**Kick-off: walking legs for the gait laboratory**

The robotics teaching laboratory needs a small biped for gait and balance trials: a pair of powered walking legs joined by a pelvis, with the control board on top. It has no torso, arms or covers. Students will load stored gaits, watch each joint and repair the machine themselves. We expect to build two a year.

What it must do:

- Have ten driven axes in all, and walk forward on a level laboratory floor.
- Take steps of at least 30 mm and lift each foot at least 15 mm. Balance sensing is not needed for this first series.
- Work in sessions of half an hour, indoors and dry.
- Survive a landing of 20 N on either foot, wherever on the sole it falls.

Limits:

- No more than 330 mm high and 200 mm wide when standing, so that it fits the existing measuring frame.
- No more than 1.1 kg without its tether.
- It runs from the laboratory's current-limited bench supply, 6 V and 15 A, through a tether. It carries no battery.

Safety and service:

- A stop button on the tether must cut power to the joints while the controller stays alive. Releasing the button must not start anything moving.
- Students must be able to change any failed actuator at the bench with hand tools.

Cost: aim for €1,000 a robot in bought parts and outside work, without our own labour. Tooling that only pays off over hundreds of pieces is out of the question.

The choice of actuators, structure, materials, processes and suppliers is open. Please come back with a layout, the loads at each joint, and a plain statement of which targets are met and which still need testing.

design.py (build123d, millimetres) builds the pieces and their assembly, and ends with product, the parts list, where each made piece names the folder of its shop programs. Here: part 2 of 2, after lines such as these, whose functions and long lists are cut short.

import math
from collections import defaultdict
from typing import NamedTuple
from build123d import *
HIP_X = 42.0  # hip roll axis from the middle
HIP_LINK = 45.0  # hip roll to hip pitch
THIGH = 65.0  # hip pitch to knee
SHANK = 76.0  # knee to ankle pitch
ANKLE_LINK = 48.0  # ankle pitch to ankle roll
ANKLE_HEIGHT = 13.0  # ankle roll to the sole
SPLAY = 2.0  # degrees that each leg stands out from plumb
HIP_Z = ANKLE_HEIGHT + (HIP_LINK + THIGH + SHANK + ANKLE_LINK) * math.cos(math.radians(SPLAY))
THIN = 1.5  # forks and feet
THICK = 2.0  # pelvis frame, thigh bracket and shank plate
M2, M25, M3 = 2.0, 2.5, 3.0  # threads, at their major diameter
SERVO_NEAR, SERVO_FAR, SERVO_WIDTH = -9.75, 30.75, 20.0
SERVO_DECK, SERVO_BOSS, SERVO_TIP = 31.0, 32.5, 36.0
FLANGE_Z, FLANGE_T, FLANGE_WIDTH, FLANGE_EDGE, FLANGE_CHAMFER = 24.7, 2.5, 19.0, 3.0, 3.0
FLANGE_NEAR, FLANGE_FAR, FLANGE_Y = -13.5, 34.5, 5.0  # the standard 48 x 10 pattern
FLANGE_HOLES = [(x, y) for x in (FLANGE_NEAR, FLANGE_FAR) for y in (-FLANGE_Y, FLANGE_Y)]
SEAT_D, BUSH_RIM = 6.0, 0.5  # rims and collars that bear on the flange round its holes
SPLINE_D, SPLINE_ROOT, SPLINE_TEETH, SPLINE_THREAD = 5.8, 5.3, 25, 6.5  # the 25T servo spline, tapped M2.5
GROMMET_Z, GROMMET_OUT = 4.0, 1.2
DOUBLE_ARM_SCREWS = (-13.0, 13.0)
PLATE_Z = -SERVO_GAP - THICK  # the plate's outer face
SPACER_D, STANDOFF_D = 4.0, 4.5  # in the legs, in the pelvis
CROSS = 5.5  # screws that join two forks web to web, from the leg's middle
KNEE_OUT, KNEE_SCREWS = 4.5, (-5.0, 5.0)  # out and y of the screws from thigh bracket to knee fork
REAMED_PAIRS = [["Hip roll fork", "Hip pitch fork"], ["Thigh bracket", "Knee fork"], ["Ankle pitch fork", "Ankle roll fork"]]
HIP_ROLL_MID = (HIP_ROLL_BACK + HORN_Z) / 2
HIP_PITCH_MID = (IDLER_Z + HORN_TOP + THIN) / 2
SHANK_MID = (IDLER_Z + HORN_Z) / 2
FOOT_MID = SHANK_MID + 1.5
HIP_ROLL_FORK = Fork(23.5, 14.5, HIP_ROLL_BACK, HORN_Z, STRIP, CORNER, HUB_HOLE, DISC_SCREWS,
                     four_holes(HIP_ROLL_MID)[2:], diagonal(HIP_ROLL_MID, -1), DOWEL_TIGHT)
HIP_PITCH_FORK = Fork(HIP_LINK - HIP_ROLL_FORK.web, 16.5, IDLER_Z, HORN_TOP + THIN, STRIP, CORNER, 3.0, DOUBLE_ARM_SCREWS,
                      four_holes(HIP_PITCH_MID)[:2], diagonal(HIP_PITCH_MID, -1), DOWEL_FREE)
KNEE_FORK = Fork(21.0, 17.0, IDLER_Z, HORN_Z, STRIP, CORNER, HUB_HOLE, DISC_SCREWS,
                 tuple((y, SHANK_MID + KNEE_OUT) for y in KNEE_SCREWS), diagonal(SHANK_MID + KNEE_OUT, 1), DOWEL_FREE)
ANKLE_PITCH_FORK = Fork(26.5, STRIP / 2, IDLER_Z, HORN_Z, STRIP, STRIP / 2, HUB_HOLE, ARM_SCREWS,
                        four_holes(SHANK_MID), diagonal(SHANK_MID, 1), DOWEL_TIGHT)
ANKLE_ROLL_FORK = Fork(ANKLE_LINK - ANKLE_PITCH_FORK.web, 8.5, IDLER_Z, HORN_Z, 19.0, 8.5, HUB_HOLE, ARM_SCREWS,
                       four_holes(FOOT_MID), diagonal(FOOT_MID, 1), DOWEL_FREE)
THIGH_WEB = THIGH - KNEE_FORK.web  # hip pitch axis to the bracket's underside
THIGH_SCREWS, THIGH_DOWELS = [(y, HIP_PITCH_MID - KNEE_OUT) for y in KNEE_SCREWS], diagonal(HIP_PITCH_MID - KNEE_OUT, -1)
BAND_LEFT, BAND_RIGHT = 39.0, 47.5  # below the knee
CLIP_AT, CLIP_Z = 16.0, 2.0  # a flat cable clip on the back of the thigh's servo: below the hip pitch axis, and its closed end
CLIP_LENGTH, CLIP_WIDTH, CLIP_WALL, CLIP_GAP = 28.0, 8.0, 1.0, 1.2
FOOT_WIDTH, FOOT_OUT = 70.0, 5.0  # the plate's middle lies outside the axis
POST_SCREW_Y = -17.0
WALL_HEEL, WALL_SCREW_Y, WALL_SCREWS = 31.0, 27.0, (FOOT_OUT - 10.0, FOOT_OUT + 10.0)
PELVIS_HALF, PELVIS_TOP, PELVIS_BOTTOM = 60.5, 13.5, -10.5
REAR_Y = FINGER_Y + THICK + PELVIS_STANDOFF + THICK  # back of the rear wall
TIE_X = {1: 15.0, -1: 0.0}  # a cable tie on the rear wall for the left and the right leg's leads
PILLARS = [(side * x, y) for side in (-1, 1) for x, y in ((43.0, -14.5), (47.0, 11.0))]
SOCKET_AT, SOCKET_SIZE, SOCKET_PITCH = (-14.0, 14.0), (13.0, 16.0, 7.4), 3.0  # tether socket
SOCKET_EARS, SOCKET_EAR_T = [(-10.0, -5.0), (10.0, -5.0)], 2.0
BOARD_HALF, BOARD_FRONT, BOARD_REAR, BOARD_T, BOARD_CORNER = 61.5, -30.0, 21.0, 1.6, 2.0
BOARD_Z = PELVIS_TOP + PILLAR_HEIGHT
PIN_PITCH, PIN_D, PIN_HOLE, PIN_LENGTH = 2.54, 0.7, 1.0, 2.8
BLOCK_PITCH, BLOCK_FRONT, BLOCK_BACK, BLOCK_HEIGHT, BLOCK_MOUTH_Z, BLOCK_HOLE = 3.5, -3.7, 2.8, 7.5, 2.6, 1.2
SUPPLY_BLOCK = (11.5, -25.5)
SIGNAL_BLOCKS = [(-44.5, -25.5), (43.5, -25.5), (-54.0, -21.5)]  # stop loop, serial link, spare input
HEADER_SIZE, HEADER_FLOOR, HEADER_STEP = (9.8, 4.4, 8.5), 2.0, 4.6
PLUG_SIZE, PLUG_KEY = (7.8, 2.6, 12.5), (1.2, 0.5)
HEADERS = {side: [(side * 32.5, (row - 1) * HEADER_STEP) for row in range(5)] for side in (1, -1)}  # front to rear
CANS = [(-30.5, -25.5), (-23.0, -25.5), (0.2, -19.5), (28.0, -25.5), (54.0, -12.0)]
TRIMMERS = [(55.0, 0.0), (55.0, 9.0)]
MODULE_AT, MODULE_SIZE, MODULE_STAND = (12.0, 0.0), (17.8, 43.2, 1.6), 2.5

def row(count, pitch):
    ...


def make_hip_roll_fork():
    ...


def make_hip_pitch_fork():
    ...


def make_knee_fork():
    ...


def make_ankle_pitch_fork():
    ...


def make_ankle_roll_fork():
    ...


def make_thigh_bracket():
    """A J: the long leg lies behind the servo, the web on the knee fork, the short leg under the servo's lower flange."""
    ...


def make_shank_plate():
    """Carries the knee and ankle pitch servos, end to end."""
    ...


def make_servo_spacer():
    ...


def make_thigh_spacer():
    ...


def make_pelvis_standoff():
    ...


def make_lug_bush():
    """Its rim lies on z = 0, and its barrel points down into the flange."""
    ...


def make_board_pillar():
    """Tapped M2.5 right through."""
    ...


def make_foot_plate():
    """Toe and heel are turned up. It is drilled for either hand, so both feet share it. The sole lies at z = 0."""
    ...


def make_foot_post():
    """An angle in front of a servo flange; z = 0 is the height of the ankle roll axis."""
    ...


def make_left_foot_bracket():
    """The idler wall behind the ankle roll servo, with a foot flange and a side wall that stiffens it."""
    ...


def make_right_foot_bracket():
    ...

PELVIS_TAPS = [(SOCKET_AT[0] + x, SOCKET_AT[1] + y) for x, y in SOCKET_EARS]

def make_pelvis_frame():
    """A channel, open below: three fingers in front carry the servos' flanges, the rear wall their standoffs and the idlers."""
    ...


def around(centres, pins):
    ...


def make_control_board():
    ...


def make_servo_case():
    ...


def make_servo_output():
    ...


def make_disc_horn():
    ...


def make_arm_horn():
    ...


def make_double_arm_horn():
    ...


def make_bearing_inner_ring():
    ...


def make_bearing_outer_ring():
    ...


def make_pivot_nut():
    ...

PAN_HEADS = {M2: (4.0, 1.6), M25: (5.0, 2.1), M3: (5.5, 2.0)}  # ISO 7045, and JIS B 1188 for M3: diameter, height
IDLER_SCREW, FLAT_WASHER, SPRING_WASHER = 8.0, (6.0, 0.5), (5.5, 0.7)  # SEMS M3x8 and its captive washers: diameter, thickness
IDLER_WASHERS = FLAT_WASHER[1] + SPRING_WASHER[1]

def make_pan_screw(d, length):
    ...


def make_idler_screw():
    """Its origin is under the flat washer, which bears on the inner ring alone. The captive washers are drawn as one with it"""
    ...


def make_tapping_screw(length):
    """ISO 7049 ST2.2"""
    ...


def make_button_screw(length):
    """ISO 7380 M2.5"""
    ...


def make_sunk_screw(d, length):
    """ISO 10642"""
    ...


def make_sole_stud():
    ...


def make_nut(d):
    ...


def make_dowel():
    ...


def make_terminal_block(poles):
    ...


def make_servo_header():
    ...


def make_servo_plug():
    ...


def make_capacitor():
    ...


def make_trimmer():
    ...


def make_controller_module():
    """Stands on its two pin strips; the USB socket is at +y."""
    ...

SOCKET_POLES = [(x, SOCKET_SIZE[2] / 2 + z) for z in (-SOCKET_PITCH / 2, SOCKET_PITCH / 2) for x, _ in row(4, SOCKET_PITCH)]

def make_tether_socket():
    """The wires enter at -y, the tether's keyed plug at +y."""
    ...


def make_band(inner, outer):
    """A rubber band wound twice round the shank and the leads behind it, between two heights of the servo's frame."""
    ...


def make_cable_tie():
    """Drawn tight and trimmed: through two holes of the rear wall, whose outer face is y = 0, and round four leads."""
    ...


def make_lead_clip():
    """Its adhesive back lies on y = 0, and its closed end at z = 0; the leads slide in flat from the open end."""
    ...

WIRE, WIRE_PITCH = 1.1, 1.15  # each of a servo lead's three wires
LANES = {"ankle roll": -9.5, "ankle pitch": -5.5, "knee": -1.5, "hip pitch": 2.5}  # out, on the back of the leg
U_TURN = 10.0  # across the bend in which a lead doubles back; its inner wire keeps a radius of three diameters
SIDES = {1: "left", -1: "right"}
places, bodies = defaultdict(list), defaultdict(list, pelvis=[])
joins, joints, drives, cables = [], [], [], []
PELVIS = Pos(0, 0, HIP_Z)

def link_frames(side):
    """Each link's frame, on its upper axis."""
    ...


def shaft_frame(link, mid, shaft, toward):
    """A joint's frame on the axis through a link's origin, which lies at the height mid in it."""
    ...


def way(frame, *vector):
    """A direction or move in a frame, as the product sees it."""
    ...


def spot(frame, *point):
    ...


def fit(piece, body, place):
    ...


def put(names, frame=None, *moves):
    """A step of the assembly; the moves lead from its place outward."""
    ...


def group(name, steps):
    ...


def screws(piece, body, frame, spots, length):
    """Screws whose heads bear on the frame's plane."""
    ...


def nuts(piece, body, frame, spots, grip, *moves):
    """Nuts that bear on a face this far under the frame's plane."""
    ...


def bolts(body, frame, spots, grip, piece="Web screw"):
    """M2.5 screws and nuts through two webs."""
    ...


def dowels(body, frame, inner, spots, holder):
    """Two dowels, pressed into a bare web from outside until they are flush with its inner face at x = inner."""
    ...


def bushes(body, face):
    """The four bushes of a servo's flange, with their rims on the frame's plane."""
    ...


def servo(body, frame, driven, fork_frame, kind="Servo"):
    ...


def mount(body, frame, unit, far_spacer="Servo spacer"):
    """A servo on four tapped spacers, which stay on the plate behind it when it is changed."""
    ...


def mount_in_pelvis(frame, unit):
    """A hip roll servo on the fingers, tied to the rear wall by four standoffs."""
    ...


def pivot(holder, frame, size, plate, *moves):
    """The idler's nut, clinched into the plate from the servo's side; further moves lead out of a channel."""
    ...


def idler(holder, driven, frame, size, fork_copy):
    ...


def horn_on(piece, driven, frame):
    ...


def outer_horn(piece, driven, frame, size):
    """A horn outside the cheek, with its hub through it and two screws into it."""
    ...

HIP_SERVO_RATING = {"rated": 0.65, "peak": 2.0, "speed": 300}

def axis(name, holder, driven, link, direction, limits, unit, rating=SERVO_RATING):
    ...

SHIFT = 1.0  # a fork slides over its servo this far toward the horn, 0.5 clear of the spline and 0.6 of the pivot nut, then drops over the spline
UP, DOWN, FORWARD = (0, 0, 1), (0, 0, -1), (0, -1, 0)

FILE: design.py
def build_leg(side):
    """Returns the steps that build a leg from the foot up, those that hang it on the pelvis, and those of its hip roll servo."""
    word, link = SIDES[side], link_frames(side)
    hip, thigh, shank, ankle, foot = (f"{word} {name}" for name in link)
    outward, inward = (side, 0, 0), (-side, 0, 0)
    # Frames of the five servos, and of the forks that they drive
    roll_servo = shaft_frame(PELVIS * Pos(side * HIP_X, 0, 0), HIP_ROLL_MID, FORWARD, inward)
    roll_fork = shaft_frame(link["hip"], HIP_ROLL_MID, FORWARD, DOWN)
    pitch_servo, pitch_fork = (shaft_frame(link["thigh"], HIP_PITCH_MID, inward, toward) for toward in (DOWN, UP))
    knee_servo, knee_fork = (shaft_frame(link["shank"], SHANK_MID, outward, toward) for toward in (DOWN, UP))
    ankle_servo, ankle_fork = (shaft_frame(link["ankle"], SHANK_MID, outward, toward) for toward in (UP, DOWN))
    foot_servo = shaft_frame(link["foot"], FOOT_MID, FORWARD, outward)
    foot_fork = shaft_frame(link["ankle"] * Pos(0, 0, -ANKLE_LINK), FOOT_MID, FORWARD, UP)
    units = [servo("pelvis", roll_servo, hip, roll_fork, "Hip servo"), servo(thigh, pitch_servo, hip, pitch_fork), servo(shank, knee_servo, thigh, knee_fork),
             servo(shank, ankle_servo, ankle, ankle_fork), servo(foot, foot_servo, ankle, foot_fork)]
    # Positive: leg out, thigh forward, knee bent, toe down
    axis(f"{word} hip roll", "pelvis", hip, link["hip"], (0, -side, 0), [-15 - SPLAY, 35 - SPLAY], units[0], HIP_SERVO_RATING)
    axis(f"{word} hip pitch", hip, thigh, link["thigh"], (-1, 0, 0), [-30, 60], units[1])
    axis(f"{word} knee", thigh, shank, link["shank"], (1, 0, 0), [0, 90], units[2])
    axis(f"{word} ankle pitch", shank, ankle, link["ankle"], (1, 0, 0), [-45, 45], units[3])
    axis(f"{word} ankle roll", ankle, foot, link["foot"], (0, -side, 0), [-25 + SPLAY, 25 + SPLAY], units[4])

    sole = link["foot"] * Pos(0, 0, -ANKLE_HEIGHT)
    feet = [sole * Pos(side * x, POST_SCREW_Y) for x in (FLANGE_NEAR, FLANGE_FAR)] + [sole * Pos(side * x, WALL_SCREW_Y) for x in WALL_SCREWS]
    plate, bracket = fit("Foot plate", foot, sole * Pos(side * FOOT_OUT, 0)), fit(f"{word.title()} foot bracket", foot, link["foot"])
    studs = [fit("Sole stud", foot, place) for place in feet]
    joins.extend([stud, plate, "press"] for stud in studs)  # clinched, with their heads flush in the sole
    post_steps = [
        put(units[4]),
        bushes(foot, foot_servo * Pos(0, 0, FLANGE_Z) * Rot(X=180)),
        put([fit("Foot post", foot, link["foot"] * Pos(side * x, 0)) for x in (FLANGE_NEAR, FLANGE_FAR)], foot_servo, (0, 0, 15)),
        screws("Post screw", foot, foot_servo * Pos(0, 0, FLANGE_Z + FLANGE_T + THIN), FLANGE_HOLES, 8),
        nuts("Nut", foot, foot_servo * Pos(0, 0, FLANGE_Z), FLANGE_HOLES, BUSH_RIM, (0, 0, -30)),
        group(f"{foot} wall", [put(bracket), pivot(foot, foot_servo, ANKLE_ROLL_FORK, bracket)]),
        # Plug and lead are drawn through the bracket's window, and it slides along the lead to the servo; both then go down over the studs together
        put(f"@{foot} wall", foot_servo, (-35, 0, 0)),
    ]
    foot_steps = [
        put(plate), put(studs, sole, (0, 0, -8)),
        group(f"{foot} servo", post_steps), put(f"@{foot} servo", sole, (0, 0, 10)),
        put([fit("Frame nut", foot, place * Pos(0, 0, 2 * THIN)) for place in feet], sole, (0, 0, 25)),
    ]

    lower, upper = fit("Ankle roll fork", ankle, foot_fork), fit("Ankle pitch fork", ankle, ankle_fork)
    crossed = [(-CROSS, 0), (CROSS, 0)] if side > 0 else [(0, -CROSS), (0, CROSS)]
    ankle_steps = [
        put(upper), dowels(ankle, ankle_fork, ANKLE_PITCH_FORK.web - THIN, ANKLE_PITCH_FORK.dowels, upper),
        put(lower, link["ankle"], (0, 0, -10)),
        *bolts(ankle, link["ankle"] * Pos(0, 0, THIN - ANKLE_PITCH_FORK.web), crossed, 2 * THIN),
    ]
    ankle_joints = idler(foot, ankle, foot_fork, ANKLE_ROLL_FORK, lower) + outer_horn("Arm horn", ankle, foot_fork, ANKLE_ROLL_FORK)
    shank_joints = idler(shank, ankle, ankle_fork, ANKLE_PITCH_FORK, upper) + outer_horn("Arm horn", ankle, ankle_fork, ANKLE_PITCH_FORK)

    plate = fit("Shank plate", shank, knee_servo)
    shank_steps = [put(plate), pivot(shank, knee_servo, KNEE_FORK, plate), pivot(shank, ankle_servo, ANKLE_PITCH_FORK, plate), *mount(shank, knee_servo, units[2]), *mount(shank, ankle_servo, units[3])]
    band = fit(f"{word.title()} shank band", shank, knee_servo * Pos(BAND_LEFT if side > 0 else BAND_RIGHT, 0, 0) * Rot(Z=90 - 90 * side))
    joins.append([band, plate, "tie"])  # it holds by its own stretch; its two turns are one solid

    knee, bracket = fit("Knee fork", thigh, knee_fork), fit("Thigh bracket", thigh, pitch_servo)
    clip = fit("Lead clip", thigh, pitch_servo * Pos(CLIP_AT, -side * SERVO_WIDTH / 2, CLIP_Z) * Rot(Z=90 + 90 * side))
    joins.append([clip, units[1][0], "glue"])  # by its adhesive back
    thigh_steps = [
        put(bracket), pivot(thigh, pitch_servo, HIP_PITCH_FORK, bracket), dowels(thigh, pitch_servo, THIGH_WEB - THICK, THIGH_DOWELS, bracket),
        put(knee, link["thigh"], (0, 0, -10)),
        *bolts(thigh, link["thigh"] * Pos(0, 0, -THIGH_WEB - THIN) * Rot(X=180), [(side * KNEE_OUT, y) for y in KNEE_SCREWS], THICK + THIN, "Knee screw"),
        *mount(thigh, pitch_servo, units[1], "Thigh spacer"),
        put(clip, link["thigh"], (0, 10, 0)),
        *horn_on("Double arm horn", hip, pitch_fork),
    ]
    # The knee bends one way only: its horn goes on the straight leg with the servo driven 45 degrees off centre, so that mid-range is mid-travel
    thigh_joints = idler(shank, thigh, knee_fork, KNEE_FORK, knee) + outer_horn("Knee disc horn", thigh, knee_fork, KNEE_FORK)

    lower, upper = fit("Hip pitch fork", hip, pitch_fork), fit("Hip roll fork", hip, roll_fork)
    hip_steps = [
        put(upper), dowels(hip, roll_fork, HIP_ROLL_FORK.web - THIN, HIP_ROLL_FORK.dowels, upper),
        put(lower, link["hip"], (0, 0, -10)),
        *bolts(hip, link["hip"] * Pos(0, 0, THIN - HIP_ROLL_FORK.web), [(0, -CROSS), (0, CROSS)], 2 * THIN),
    ]
    hip_joints = [*idler(thigh, hip, pitch_fork, HIP_PITCH_FORK, lower),
                  screws("Tapping screw", hip, pitch_fork * Pos(0, 0, HIP_PITCH_FORK.front), [(x, 0) for x in DOUBLE_ARM_SCREWS], 7)]

    leg = [
        *foot_steps,
        group(ankle, ankle_steps), put(f"@{ankle}", foot_fork, (0, 0, SHIFT), (30, 0, 0)), *ankle_joints,
        group(shank, shank_steps), put(f"@{shank}", ankle_servo, (0, 0, -SHIFT), (40, 0, 0)), *shank_joints,
        group(thigh, thigh_steps), put(f"@{thigh}", knee_fork, (0, 0, SHIFT), (40, 0, 0)), *thigh_joints,
        group(hip, hip_steps), put(f"@{hip}", pitch_fork, (0, 0, SHIFT), (40, 0, 0)), *hip_joints,
        {"put": [band], "in_place": "wound"},
    ]
    hang = [put(f"@{word} leg", roll_fork, (0, 0, SHIFT), (35, 0, 0)), *idler("pelvis", hip, roll_fork, HIP_ROLL_FORK, upper), *outer_horn("Hip disc horn", hip, roll_fork, HIP_ROLL_FORK)]
    return group(f"{word} leg", leg), hang, [pivot("pelvis", roll_fork, HIP_ROLL_FORK, "Pelvis frame-1", (25, 0, 0)), *mount_in_pelvis(roll_servo, units[0])]


DECK = PELVIS * Pos(0, 0, BOARD_Z + BOARD_T)  # top of the board
HEADER_PLACES = [DECK * Pos(x, y) * Rot(Z=90 - 90 * side) for side in SIDES for x, y in HEADERS[side]]  # the pulse pin lies inward


def build_board():
    board = fit("Control board", "pelvis", PELVIS * Pos(0, 0, BOARD_Z))
    parts = [("Supply block", [SUPPLY_BLOCK]), ("Signal block", SIGNAL_BLOCKS), ("Capacitor", CANS), ("Trimmer", TRIMMERS)]
    above = [fit(piece, "pelvis", DECK * Pos(x, y)) for piece, spots in parts for x, y in spots]
    above += [fit("Servo header", "pelvis", place) for place in HEADER_PLACES]
    module = fit("Controller module", "pelvis", PELVIS * Pos(*MODULE_AT, BOARD_Z) * Rot(Y=180))
    joins.extend([name, board, "solder"] for name in [*above, module])
    return group("board", [put(board), *(put(name, DECK, (0, 0, 8)) for name in above), put(module, DECK, (0, 0, -8))])


def build_robot():
    legs, hangs, roll_servos = zip(*(build_leg(side) for side in SIDES))
    top = PELVIS * Pos(0, 0, PELVIS_TOP)
    plugs = [fit("Servo plug", "pelvis", place * Pos(0, 0, HEADER_FLOOR)) for place in HEADER_PLACES]
    joins.extend([plug, f"Servo header-{k}", "press"] for k, plug in enumerate(plugs, 1))  # sprung contacts grip the pins and pull off by hand
    ties = [fit("Cable tie", "pelvis", PELVIS * Pos(TIE_X[side], REAR_Y, 0)) for side in SIDES]
    joins.extend([tie, "Pelvis frame-1", "tie"] for tie in ties)
    return [
        put(fit("Pelvis frame", "pelvis", PELVIS)),
        put([fit("Board pillar", "pelvis", top * Pos(x, y)) for x, y in PILLARS], top, (0, 0, 10)),
        screws("Pillar screw", "pelvis", top * Pos(0, 0, -THICK) * Rot(Y=180), PILLARS, 6),
        put(fit("Tether socket", "pelvis", top * Pos(*SOCKET_AT)), top, (0, 0, 10)),
        screws("Socket screw", "pelvis", top * Pos(0, 0, SOCKET_EAR_T), PELVIS_TAPS, 4),
        *roll_servos[0], *roll_servos[1],
        build_board(), put("@board", DECK, (0, 0, 15)),
        screws("Board screw", "pelvis", DECK, PILLARS, 5),
        legs[0], *hangs[0], legs[1], *hangs[1],
        put(plugs, DECK, (0, 0, 10)),
        {"put": ties, "in_place": "tied"},
    ]


order = build_robot()

# ---- Wiring: the circuit, and the leads' ways behind the robot
# Rails
#   +6V     6 V, 15 A from the current-limited bench supply: tether socket, two red and two black wires of 0.75 mm2, supply block J1, slow fuse F1 7 A
#   VSERVO  6 V, 4.9 A with every servo at its rating and 14.6 A with all ten stalled: +6V through MOSFETs Q1 and Q2, with C1 to C6
#   V11 to V25  one branch a servo, from VSERVO through its own fast fuse F11 to F25 (3 A at the hip rolls, else 2 A) to a 3 A header;
#           a shorted lead or bridge draws five times the rating or more, and opens that fuse in milliseconds
#   +5V     5 V, 50 mA: +6V through D1 and regulator U1 to the controller module A1; it stays on when the servos are cut
# Servos (motor, bridge and potentiometer inside each; 2.1 A at stall at the hip rolls, else 1.3; leads of 0.25 mm2: black ground, red supply, white or green pulse)
#   left  hip roll J11 (pin A5), hip pitch J12 (A4), knee J13 (A3), ankle pitch J14 (A1), ankle roll J15 (A0)
#   right hip roll J21 (pin D3), hip pitch J22 (D5), knee J23 (D7), ankle pitch J24 (D9), ankle roll J25 (D10)
# Relief: the band holds three leads on the shank, the clip four on the thigh, and a tie the same four on the pelvis; only the loops between them flex.
#   The knee's and the hip pitch's own leads first run down their servos' backs and double back under band and clip, so no pull reaches a grommet
#   and they stay inside the sweep of the forks' webs. The knee's loop is 95 long, and its ends are 73 apart at most.
# Stop: the tether's latching stop button (two wires to block J2), slide switch SW1 and the latch Q3, Q4 lie in series in the MOSFETs' gate line.
#   Either switch cuts VSERVO and drops the latch, as a loss of supply does. Closing it again starts nothing: start button SW2 must be pressed.
#   Pin D2 reads VSERVO. When it falls, the controller ends all pulses and drops the gait; after a start it wakes the joints one by one on command.
# Serial link: two wires from the tether socket to block J3. Block J4 is a spare input. There are no brakes, fans or outer sensors.
# The tether, its stop button and the bench supply lie outside the robot: the wires end at the socket.

SUPPLY_WIRE, SIGNAL_WIRE = 1.8, 1.4
BACK = SERVO_WIDTH / 2 + 0.8  # leads lie on the backs of the servos
OVER_SPACER = -FLANGE_NEAR + SPACER_D / 2 + 1.0  # from the shaft
PLUG_TOP = BOARD_Z + BOARD_T + HEADER_FLOOR + PLUG_SIZE[2]
UNDER_BOARD = PELVIS_TOP + SOCKET_SIZE[2] / 2
IN_CLIP = SERVO_WIDTH / 2 + CLIP_WALL + CLIP_GAP / 2
UNDER_BAND, UNDER_CLIP = (-54.0, -32.0), (-CLIP_AT - CLIP_WIDTH, -CLIP_AT + CLIP_WIDTH / 2 + 1.0)  # the straight runs, from below
KNEE_LOOP = 28.0  # behind the leg, where the loop leaves each link
X, Y, Z, INWARD = (1, 0, 0), (0, 1, 0), (0, 0, 1), (-1, 0, 0)


def lead(side, stations, pulse="white"):
    """A servo's three wires through stations of (link, (out, y, z), heading, the way in which they lie side by side)."""
    frames = link_frames(side) | {"pelvis": PELVIS}
    for k, colour in enumerate((pulse, "#b81c2c", "black")):
        through = []
        for link, point, heading, beside in stations:
            out, y, z = Vector(point) + Vector(beside) * (WIRE_PITCH * (k - 1))
            body = link if link == "pelvis" else f"{SIDES[side]} {link}"
            through.append([body, spot(frames[link], side * out, y, z), way(frames[link], *Vector(side * heading[0], *heading[1:]).normalized())])
        cables.append({"d": WIRE, "finish": f"{colour} plastic", "through": through})


def into_plug(side, header):
    x, y = HEADERS[side][header]
    return [("pelvis", (side * x, y, PLUG_TOP - 1.0), DOWN, (PIN_PITCH / WIRE_PITCH, 0, 0))]


def out_of_servo(link, out, z, up, beside=X):
    """From the grommet at the end of an upright servo, over the rear spacer."""
    return [(link, (out, 0, z + up * (GROMMET_OUT - SERVO_NEAR)), (0, 0, up), beside), (link, (out, FLANGE_Y + 0.5, z + up * OVER_SPACER), Y, beside)]


def doubled_back(link, out, lane, y, top, bottom):
    """From the top of a link's upper servo down its back, beside its lane from top to bottom, and round into that lane."""
    down = lane + U_TURN
    aslant = Vector(1.5 * (down - out), 0, top + SERVO_NEAR).normalized()
    return [*out_of_servo(link, out, 0, 1, INWARD), (link, (out, BACK, -SERVO_NEAR), DOWN, INWARD),
            (link, ((out + down) / 2, BACK, (top - SERVO_NEAR) / 2), tuple(aslant), (aslant.Z, 0, -aslant.X)),
            (link, (down, y, top), DOWN, INWARD), (link, (down, y, bottom), DOWN, INWARD), (link, (lane + U_TURN / 2, y, bottom - U_TURN / 2), INWARD, Z)]


def up_the_shank(lane):
    """Under the band, and out into the knee's loop."""
    return [("shank", (lane, BACK, UNDER_BAND[0]), UP, X), ("shank", (lane, BACK, UNDER_BAND[1]), UP, X), ("shank", (lane, KNEE_LOOP, -19), (0, 1, 0.7), X)]


def through_the_clip(lane):
    return [("thigh", (lane, IN_CLIP, z), UP, X) for z in UNDER_CLIP]


def up_the_thigh(lane):
    return [("thigh", (lane, KNEE_LOOP, 20 - THIGH), (0, -1, 0.9), X), *through_the_clip(lane)]


def over_the_hip(side, k):
    """The slack bundle behind the hip, the right one between the legs and the left one outside, then through its tie."""
    layer = (k + 0.5) * WIRE_PITCH
    tied = [((side * TIE_X[side], REAR_Y, z), UP, X) for z in (-2, 2)]
    if side < 0:
        slack = [((45, 41, -41), (-0.8, 0.2, 0.6), (0.6, 0, 0.8)), ((27, 25, -34), (-1, -0.3, 0.2), Z), ((10, 25, -23), (-1, 0.1, 1.2), (0.7, 0, 0.7)), ((1, 24, -11), (-0.4, -0.4, 1), X)]
        tied.append(((9, 23, 9), (1, 0.2, 0), (0, 0, -1)))  # under the tether's plug
    else:
        slack = [((49, 35, -35), (0.4, 0.1, 1), (0.9, 0, -0.4)), ((57, 33, -17), UP, X), ((46, 31, -8), (-1, 0, -0.1), Z), ((25, 26, -12), (-1, -0.3, 0), Z)]
    tied.append(((24, 25, 11), (1, 0.2, 1), (0.7, 0, -0.7)))
    return [("pelvis", (out, y + layer, z), heading, beside) for (out, y, z), heading, beside in slack + tied]


def over_the_board(side, header):
    """Up behind the board, and in an arch to the plug."""
    x, y = HEADERS[side][header]
    rear, rise = BOARD_REAR + 3.5 + 1.3 * (4 - header), 4.2 + 0.8 * (4 - header)
    return [("pelvis", (side * x, rear, 28), UP, X), ("pelvis", (side * x, y + rise + 1, PLUG_TOP + rise), FORWARD, (1.5, 0, 0)), *into_plug(side, header)]


def lay_leads(side):
    grommet, shank_out, thigh_out = GROMMET_OUT - SERVO_NEAR, GROMMET_Z - SHANK_MID, HIP_PITCH_MID - GROMMET_Z
    legs = {
        "ankle roll": [("foot", (-grommet, FOOT_MID - GROMMET_Z, 0), (-1, 0, 0), Y), ("foot", (-18, 19, 6), (0, 1, 0.7), (0.7, 0.4, -0.6)), ("ankle", (-12, 30, -31), (0.6, 0.6, 1), X), ("ankle", (3, 37, -10), UP, X),
                       *up_the_shank(LANES["ankle roll"]), *up_the_thigh(LANES["ankle roll"])],
        "ankle pitch": [*out_of_servo("shank", shank_out, -SHANK, -1), ("shank", (-8, BACK + 2, -SHANK - 9), UP, X), *up_the_shank(LANES["ankle pitch"]), *up_the_thigh(LANES["ankle pitch"])],
        "knee": [*doubled_back("shank", shank_out, LANES["knee"], BACK, *UNDER_BAND[::-1]), *up_the_shank(LANES["knee"]), *up_the_thigh(LANES["knee"])],
        "hip pitch": [*doubled_back("thigh", thigh_out, LANES["hip pitch"], IN_CLIP, *UNDER_CLIP[::-1]), *through_the_clip(LANES["hip pitch"])],
    }
    for k, stations in enumerate(legs.values()):
        header = 4 - k
        if side < 0 and header == 1:
            forward = [("pelvis", (30, 14, UNDER_BOARD), FORWARD, X), ("pelvis", (22, -24, UNDER_BOARD + 1), (-0.5, -1, 0), X), ("pelvis", (14, -34, 26), UP, X),
                       ("pelvis", (24, -15, PLUG_TOP + 7), (0.5, 1, 0.15), X)]
            lead(side, stations + over_the_hip(side, k) + forward + into_plug(side, header))
        else:
            lead(side, stations + over_the_hip(side, k) + over_the_board(side, header))
    start = [("pelvis", (HIP_X + grommet, HIP_ROLL_MID - GROMMET_Z, 0), X, Y)]
    if side > 0:
        round_the_end = [("pelvis", (65, 6, 7), (0, -0.3, 1), Y), ("pelvis", (64, -5, 24), (-0.3, -0.2, 1), Y), ("pelvis", (53, -6, 34), (-1, 0, 0.9), Y),
                         ("pelvis", (41, -5, PLUG_TOP + 4), (-1, 0, 0.1), Y)]
    else:
        round_the_end = [("pelvis", (64, -2, 3), (0, -1, 0.3), X), ("pelvis", (58, -24, 16), (-1, -0.6, 0.3), (0.5, -0.5, 0.7)), ("pelvis", (36, -32, 16), (-1, -0.1, 0), Z),
                         ("pelvis", (24, -34, 26), UP, X), ("pelvis", (29, -14, PLUG_TOP + 4), (0.3, 1, 0.2), X)]
    lead(side, start + round_the_end + into_plug(side, 0), "#3c9a50" if side > 0 else "white")


def tether_wire(d, colour, block_x, block_y, stations, pole):
    """From a terminal block's mouth, round the board's front edge and under it to the tether socket."""
    x, z = SOCKET_AT[0] + SOCKET_POLES[pole][0], PELVIS_TOP + SOCKET_POLES[pole][1]
    mouth, back = (block_x, block_y - 1.0, BOARD_Z + BOARD_T + BLOCK_MOUTH_Z), SOCKET_AT[1] - SOCKET_SIZE[1] / 2
    route = [(mouth, FORWARD), ((block_x, block_y + BLOCK_FRONT, mouth[2]), FORWARD), *stations, ((x, -8, z), Y), ((x, back + 2.0, z), Y)]
    cables.append({"d": d, "finish": f"{colour} plastic", "through": [["pelvis", spot(PELVIS, *p), way(PELVIS, *Vector(h).normalized())] for p, h in route]})


for side in SIDES:
    lay_leads(side)
for k, (x, y) in enumerate(around([SUPPLY_BLOCK], row(4, BLOCK_PITCH))):
    tether_wire(SUPPLY_WIRE, "black" if k % 2 else "#b81c2c", x, y, [((x - 6, -36, 21.5), (-1, 0, -0.8)), ((x - 18, -29, 15.5), (-1, 1, 0))], k)
for k, (x, y) in enumerate(around(SIGNAL_BLOCKS[:1], row(2, BLOCK_PITCH))):
    tether_wire(SIGNAL_WIRE, ("#b81c2c", "#b0641e")[k], x, y, [((x + 6, -36 + k, 21), (1, 0, -0.8)), ((x + 21, -35 + k, 17), (1, 0.3, 0))], 4 + k)
for k, (x, y) in enumerate(around(SIGNAL_BLOCKS[1:2], row(2, BLOCK_PITCH))):
    loop = [((x + 7, -36 + k, 24), (1, 0, -0.5)), ((x + 13, -29, 18), (0, 1, -0.3)), ((36, -24 - 1.5 * k, 19.2), (-1, 0, 0)), ((0, -24 - 1.5 * k, 19.2), (-1, 0, 0))]
    tether_wire(SIGNAL_WIRE, ("#3c9a50", "#8a7450")[k], x, y, loop, 7 - k)


# ---- Gait: paths of the pelvis and the feet over the floor, from which the joints' angles follow. Pelvis and soles stay level

TRACK = HIP_X + (HIP_LINK + THIGH + SHANK + ANKLE_LINK) * math.sin(math.radians(SPLAY))  # each ankle roll axis from the middle
STEP, LIFT = 40.0, 18.0
CROUCH = 16.0  # lets the far leg reach the floor at full sway
SWAY = 58.0  # of the pelvis, which brings the weight 10 inside the standing sole's inner edge
ARRIVE, LEAVE = -12.0, 4.0  # the pelvis ahead of the standing ankle, as the other foot lifts and as it lands


class Stance(NamedTuple):
    """The pelvis to the left, ahead and lowered; each foot ahead."""

    sway: float
    ahead: float
    crouch: float
    left: float
    right: float


def joint_angles(stance, lifts):
    move = {}
    for side, foot, lift in zip(SIDES, (stance.left, stance.right), lifts):
        out, down = TRACK - HIP_X - side * stance.sway, HIP_Z - ANKLE_HEIGHT - stance.crouch - lift
        roll = math.degrees(math.atan2(out, down)) - SPLAY
        ahead, below = foot - stance.ahead, math.hypot(out, down) - HIP_LINK - ANKLE_LINK  # ankle pitch from hip pitch, in the leg's plane
        bend = math.acos(min((ahead**2 + below**2 - THIGH**2 - SHANK**2) / (2 * THIGH * SHANK), 1))
        thigh = math.degrees(math.atan2(ahead, below) + math.atan2(SHANK * math.sin(bend), THIGH + SHANK * math.cos(bend)))
        angles = {"hip roll": roll, "hip pitch": thigh, "knee": math.degrees(bend), "ankle pitch": thigh - math.degrees(bend), "ankle roll": -roll}
        move |= {f"{SIDES[side]} {joint}": round(angle, 2) + 0.0 for joint, angle in angles.items()}
    return move


def phase(start, end, seconds, parts):
    """Eases from one stance to the next; a foot that moves is lifted on its way."""
    for k in range(1, parts + 1):
        share, lift = (1 - math.cos(math.pi * k / parts)) / 2, LIFT * math.sin(math.pi * k / parts)
        stance = Stance(*(a + (b - a) * share for a, b in zip(start, end)))
        move = joint_angles(stance, (lift * (start.left != end.left), lift * (start.right != end.right)))
        yield {"move": move, "seconds": round(seconds / parts, 3), "steady": parts > 1}


GAIT = [  # stance, seconds to reach it, parts
    (Stance(0, 0, 0, 0, 0), 0, 0),
    (Stance(0, 0, CROUCH, 0, 0), 0.4, 1),
    (Stance(-SWAY, ARRIVE, CROUCH, 0, 0), 0.6, 4),
    (Stance(-SWAY, LEAVE, CROUCH, STEP, 0), 0.8, 6),
    (Stance(SWAY, STEP + ARRIVE, CROUCH, STEP, 0), 0.9, 6),
    (Stance(SWAY, STEP + LEAVE, CROUCH, STEP, 2 * STEP), 0.9, 6),
    (Stance(-SWAY, 2 * STEP + ARRIVE, CROUCH, STEP, 2 * STEP), 0.9, 6),
    (Stance(-SWAY, 2 * STEP, CROUCH, 2 * STEP, 2 * STEP), 0.8, 6),
    (Stance(0, 2 * STEP, CROUCH, 2 * STEP, 2 * STEP), 0.6, 4),
    (Stance(0, 2 * STEP, 0, 2 * STEP, 2 * STEP), 0.4, 1),
]
walk = [step for (start, *_), (end, seconds, parts) in zip(GAIT, GAIT[1:]) for step in phase(start, end, seconds, parts)]


def copies(piece, shape):
    return [place * shape for place in places[piece]]


if __name__ == "__main__":
    assembly = Compound(children=[
        *copies("Pelvis frame", make_pelvis_frame()),  # Pelvis frame
        *copies("Hip roll fork", make_hip_roll_fork()),  # Hip roll fork
        *copies("Hip pitch fork", make_hip_pitch_fork()),  # Hip pitch fork
        *copies("Thigh bracket", make_thigh_bracket()),  # Thigh bracket
        *copies("Knee fork", make_knee_fork()),  # Knee fork
        *copies("Shank plate", make_shank_plate()),  # Shank plate
        *copies("Ankle pitch fork", make_ankle_pitch_fork()),  # Ankle pitch fork
        *copies("Ankle roll fork", make_ankle_roll_fork()),  # Ankle roll fork
        *copies("Left foot bracket", make_left_foot_bracket()),  # Left foot bracket
        *copies("Right foot bracket", make_right_foot_bracket()),  # Right foot bracket
        *copies("Foot post", make_foot_post()),  # Foot post
        *copies("Foot plate", make_foot_plate()),  # Foot plate
        *copies("Servo spacer", make_servo_spacer()),  # Servo spacer
        *copies("Thigh spacer", make_thigh_spacer()),  # Thigh spacer
        *copies("Pelvis standoff", make_pelvis_standoff()),  # Pelvis standoff
        *copies("Lug bush", make_lug_bush()),  # Lug bush
        *copies("Board pillar", make_board_pillar()),  # Board pillar
        *copies("Control board", make_control_board()),  # Control board
        *copies("Servo case", make_servo_case()),  # Servo case
        *copies("Servo output", make_servo_output()),  # Servo output
        *copies("Hip servo case", make_servo_case()),  # Hip servo case
        *copies("Hip servo output", make_servo_output()),  # Hip servo output
        *copies("Hip disc horn", make_disc_horn()),  # Hip disc horn
        *copies("Knee disc horn", make_disc_horn()),  # Knee disc horn
        *copies("Arm horn", make_arm_horn()),  # Arm horn
        *copies("Double arm horn", make_double_arm_horn()),  # Double arm horn
        *copies("Bearing inner ring", make_bearing_inner_ring()),  # Bearing inner ring
        *copies("Bearing outer ring", make_bearing_outer_ring()),  # Bearing outer ring
        *copies("Pivot nut", make_pivot_nut()),  # Pivot nut
        *copies("Idler screw", make_idler_screw()),  # Idler screw
        *copies("Centre screw", make_button_screw(6)),  # Centre screw
        *copies("Horn screw", make_pan_screw(M2, 5)),  # Horn screw
        *copies("Tapping screw", make_tapping_screw(6.5)),  # Tapping screw
        *copies("Servo screw", make_pan_screw(M2, 8)),  # Servo screw
        *copies("Standoff screw", make_sunk_screw(M2, 6)),  # Standoff screw
        *copies("Post screw", make_pan_screw(M2, 8)),  # Post screw
        *copies("Web screw", make_pan_screw(M25, 6)),  # Web screw
        *copies("Knee screw", make_pan_screw(M25, 8)),  # Knee screw
        *copies("Pillar screw", make_sunk_screw(M25, 6)),  # Pillar screw
        *copies("Board screw", make_button_screw(5)),  # Board screw
        *copies("Socket screw", make_pan_screw(M2, 4)),  # Socket screw
        *copies("Sole stud", make_sole_stud()),  # Sole stud
        *copies("Nut", make_nut(M2)),  # Nut
        *copies("Frame nut", make_nut(M25)),  # Frame nut
        *copies("Dowel", make_dowel()),  # Dowel
        *copies("Lead clip", make_lead_clip()),  # Lead clip
        *copies("Cable tie", make_cable_tie()),  # Cable tie
        *copies("Supply block", make_terminal_block(4)),  # Supply block
        *copies("Signal block", make_terminal_block(2)),  # Signal block
        *copies("Servo header", make_servo_header()),  # Servo header
        *copies("Servo plug", make_servo_plug()),  # Servo plug
        *copies("Capacitor", make_capacitor()),  # Capacitor
        *copies("Trimmer", make_trimmer()),  # Trimmer
        *copies("Controller module", make_controller_module()),  # Controller module
        *copies("Tether socket", make_tether_socket()),  # Tether socket
        *copies("Left shank band", make_band(PLATE_Z, FLANGE_Z + FLANGE_T + BUSH_RIM + PAN_HEADS[M2][1])),  # Left shank band
        *copies("Right shank band", make_band(PLATE_Z, SERVO_DECK)),  # Right shank band
    ])

    def made(folder, material="aluminium 5052-H32", finish="aluminium"):
        return {"folder": folder, "material": material, "finish": finish}

    def bought(name, finish, material, grams):
        return {"bought": name, "finish": finish, "material": material, "grams": grams}

    SERVO = "standard hobby servo 40.5 x 20 x 36, 180 deg travel, metal gears, 6 V 1.3 A, 1.2 N m, 50 rpm"
    HIP_SERVO = "high-torque digital hobby servo 40.5 x 20 x 36, 180 deg travel, metal gears, 6 V 2.1 A, 2.0 N m, 50 rpm"
    SPLINE_TAPPED = {"threads": [{"male": False, "d": M25, "pitch": 0.45, "from": [0, 0, SERVO_TIP], "to": [0, 0, SERVO_TIP - SPLINE_THREAD]}]}
    IDLER_THREAD = {"threads": [{"male": True, "d": M3, "pitch": 0.5, "from": [0, 0, 0], "to": [0, 0, IDLER_WASHERS - IDLER_SCREW]}]}
    BEARING = "flanged ball bearing F693ZZ 3 x 8 x 4"

    product = {
        "name": "Ten-axis servo-driven research biped",
        "yearly": 2,
        "pieces": {
            "Pelvis frame": made("pelvis_frame"),
            "Hip roll fork": made("hip_roll_fork"),
            "Hip pitch fork": made("hip_pitch_fork"),
            "Thigh bracket": made("thigh_bracket"),
            "Knee fork": made("knee_fork"),

            "Shank plate": made("shank_plate"),
            "Ankle pitch fork": made("ankle_pitch_fork"),
            "Ankle roll fork": made("ankle_roll_fork"),
            "Left foot bracket": made("left_foot_bracket"),
            "Right foot bracket": made("right_foot_bracket"),
            "Foot post": made("foot_post"),
            "Foot plate": made("foot_plate"),
            "Servo spacer": made("servo_spacer", "aluminium 6061-T6"),
            "Thigh spacer": made("thigh_spacer", "aluminium 6061-T6"),
            "Pelvis standoff": made("pelvis_standoff", "brass C360", "brass"),
            "Lug bush": made("lug_bush", "aluminium 6061-T6"),
            "Board pillar": made("board_pillar", "brass C360", "brass"),
            "Control board": made("control_board", "FR4", "#11705a plastic"),
            "Servo case": bought(SERVO, "#141416 plastic", "PA6-GF30", 53),
            "Servo output": bought(SERVO, "brass", "brass C360", 1.8) | SPLINE_TAPPED,
            "Hip servo case": bought(HIP_SERVO, "#141416 plastic", "PA6-GF30", 58),
            "Hip servo output": bought(HIP_SERVO, "brass", "brass C360", 1.8) | SPLINE_TAPPED,
            "Hip disc horn": bought("white servo disc horn 27 mm, 25T", "#e6e4dc plastic", "PA6", 1.7),
            "Knee disc horn": bought("black servo disc horn 27 mm, 25T", "black plastic", "PA6", 1.7),
            "Arm horn": bought("servo single arm horn, 25T", "black plastic", "PA6", 0.7),
            "Double arm horn": bought("servo double arm horn, 25T", "black plastic", "PA6", 0.9),
            "Bearing inner ring": bought(BEARING, "steel", "bearing steel 100Cr6", 0.2),
            "Bearing outer ring": bought(BEARING, "steel", "bearing steel 100Cr6", 0.7),
            "Pivot nut": {"bought": "STANDOFF M3x3"},
            "Idler screw": bought("pan head SEMS screw M3x8, with captive spring and flat washer", "zinc steel", "cold-heading steel C10C", 0.9) | IDLER_THREAD,
            "Centre screw": {"bought": "ISO7380 M2.5x6", "finish": "blackened steel"},
            "Horn screw": {"bought": "ISO7045 M2x5", "finish": "blackened steel"},
            "Tapping screw": {"bought": "TAPPING 2.2x6.5", "finish": "blackened steel"},
            "Servo screw": {"bought": "ISO7045 M2x8"},
            "Standoff screw": {"bought": "ISO10642 M2x6", "finish": "zinc steel"},
            "Post screw": {"bought": "ISO7045 M2x8", "finish": "blackened steel"},
            "Web screw": {"bought": "ISO7045 M2.5x6", "finish": "blackened steel"},
            "Knee screw": {"bought": "ISO7045 M2.5x8", "finish": "blackened steel"},
            "Pillar screw": {"bought": "ISO10642 M2.5x6"},
            "Board screw": {"bought": "ISO7380 M2.5x5"},
            "Socket screw": {"bought": "ISO7045 M2x4"},
            "Sole stud": {"bought": "STUD M2.5x6"},
            "Nut": {"bought": "ISO4032 M2", "finish": "blackened steel"},
            "Frame nut": {"bought": "ISO4032 M2.5", "finish": "blackened steel"},
            "Dowel": {"bought": "ISO2338 2x4"},
            "Lead clip": bought("self-adhesive flat cable clip 28 x 8", "black plastic", "PA6", 0.5),
            "Cable tie": bought("nylon cable tie 100 x 2.5", "black plastic", "PA6", 0.1) | {"flexible": True},
            "Supply block": bought("screw terminal block, 4 poles at 3.5 mm, 10 A a pole", "#0a6cc0 plastic", "PA6", 2.4),
            "Signal block": bought("screw terminal block, 2 poles at 3.5 mm, 10 A a pole", "#0a6cc0 plastic", "PA6", 1.2),
            "Servo header": bought("keyed pin header, 3 poles at 2.54 mm, 3 A", "#26282c plastic", "PA6", 0.4),
            "Servo plug": bought("keyed crimp plug, 3 poles at 2.54 mm, 3 A", "#c4bcb0 plastic", "PA6", 0.4),
            "Capacitor": bought("electrolytic capacitor 100 uF 16 V, 5 x 7", "#14a8d0 plastic", "aluminium 5052-H32", 0.4),
            "Trimmer": bought("trimmer potentiometer 3266P 10k", "#0a5cb0 plastic", "PBT-GF30", 0.4),
            "Controller module": bought("Arduino Nano controller module, ATmega328P, 5 V", "#6e746e plastic", "FR4", 6),
            "Tether socket": bought("keyed latching tether socket, 2 x 4 poles at 3 mm, 8.5 A a pole", "black plastic", "PA6", 3),
            "Left shank band": bought("rubber band no. 31, 64 x 3.2 x 1.1", "#c9b27c rubber", "rubber NR", 0.4),
            "Right shank band": bought("rubber band no. 32, 76 x 3.2 x 1.1", "#c9b27c rubber", "rubber NR", 0.5),
        },
        "bodies": dict(bodies),
        "joins": joins,
        "tolerances": {"together": REAMED_PAIRS},
        "joints": joints,
        "drives": drives,
        "balances": True,
        "cables": cables,
        "order": order,
        "show": walk,
        # A foot lands with twice the robot's weight
        "spec": {"grams": 1000, "volts": 6, "loads": [{"on": f"Foot plate-{k}", "newtons": 20, "way": [0, 0, 1]} for k in (1, 2)]},
    }
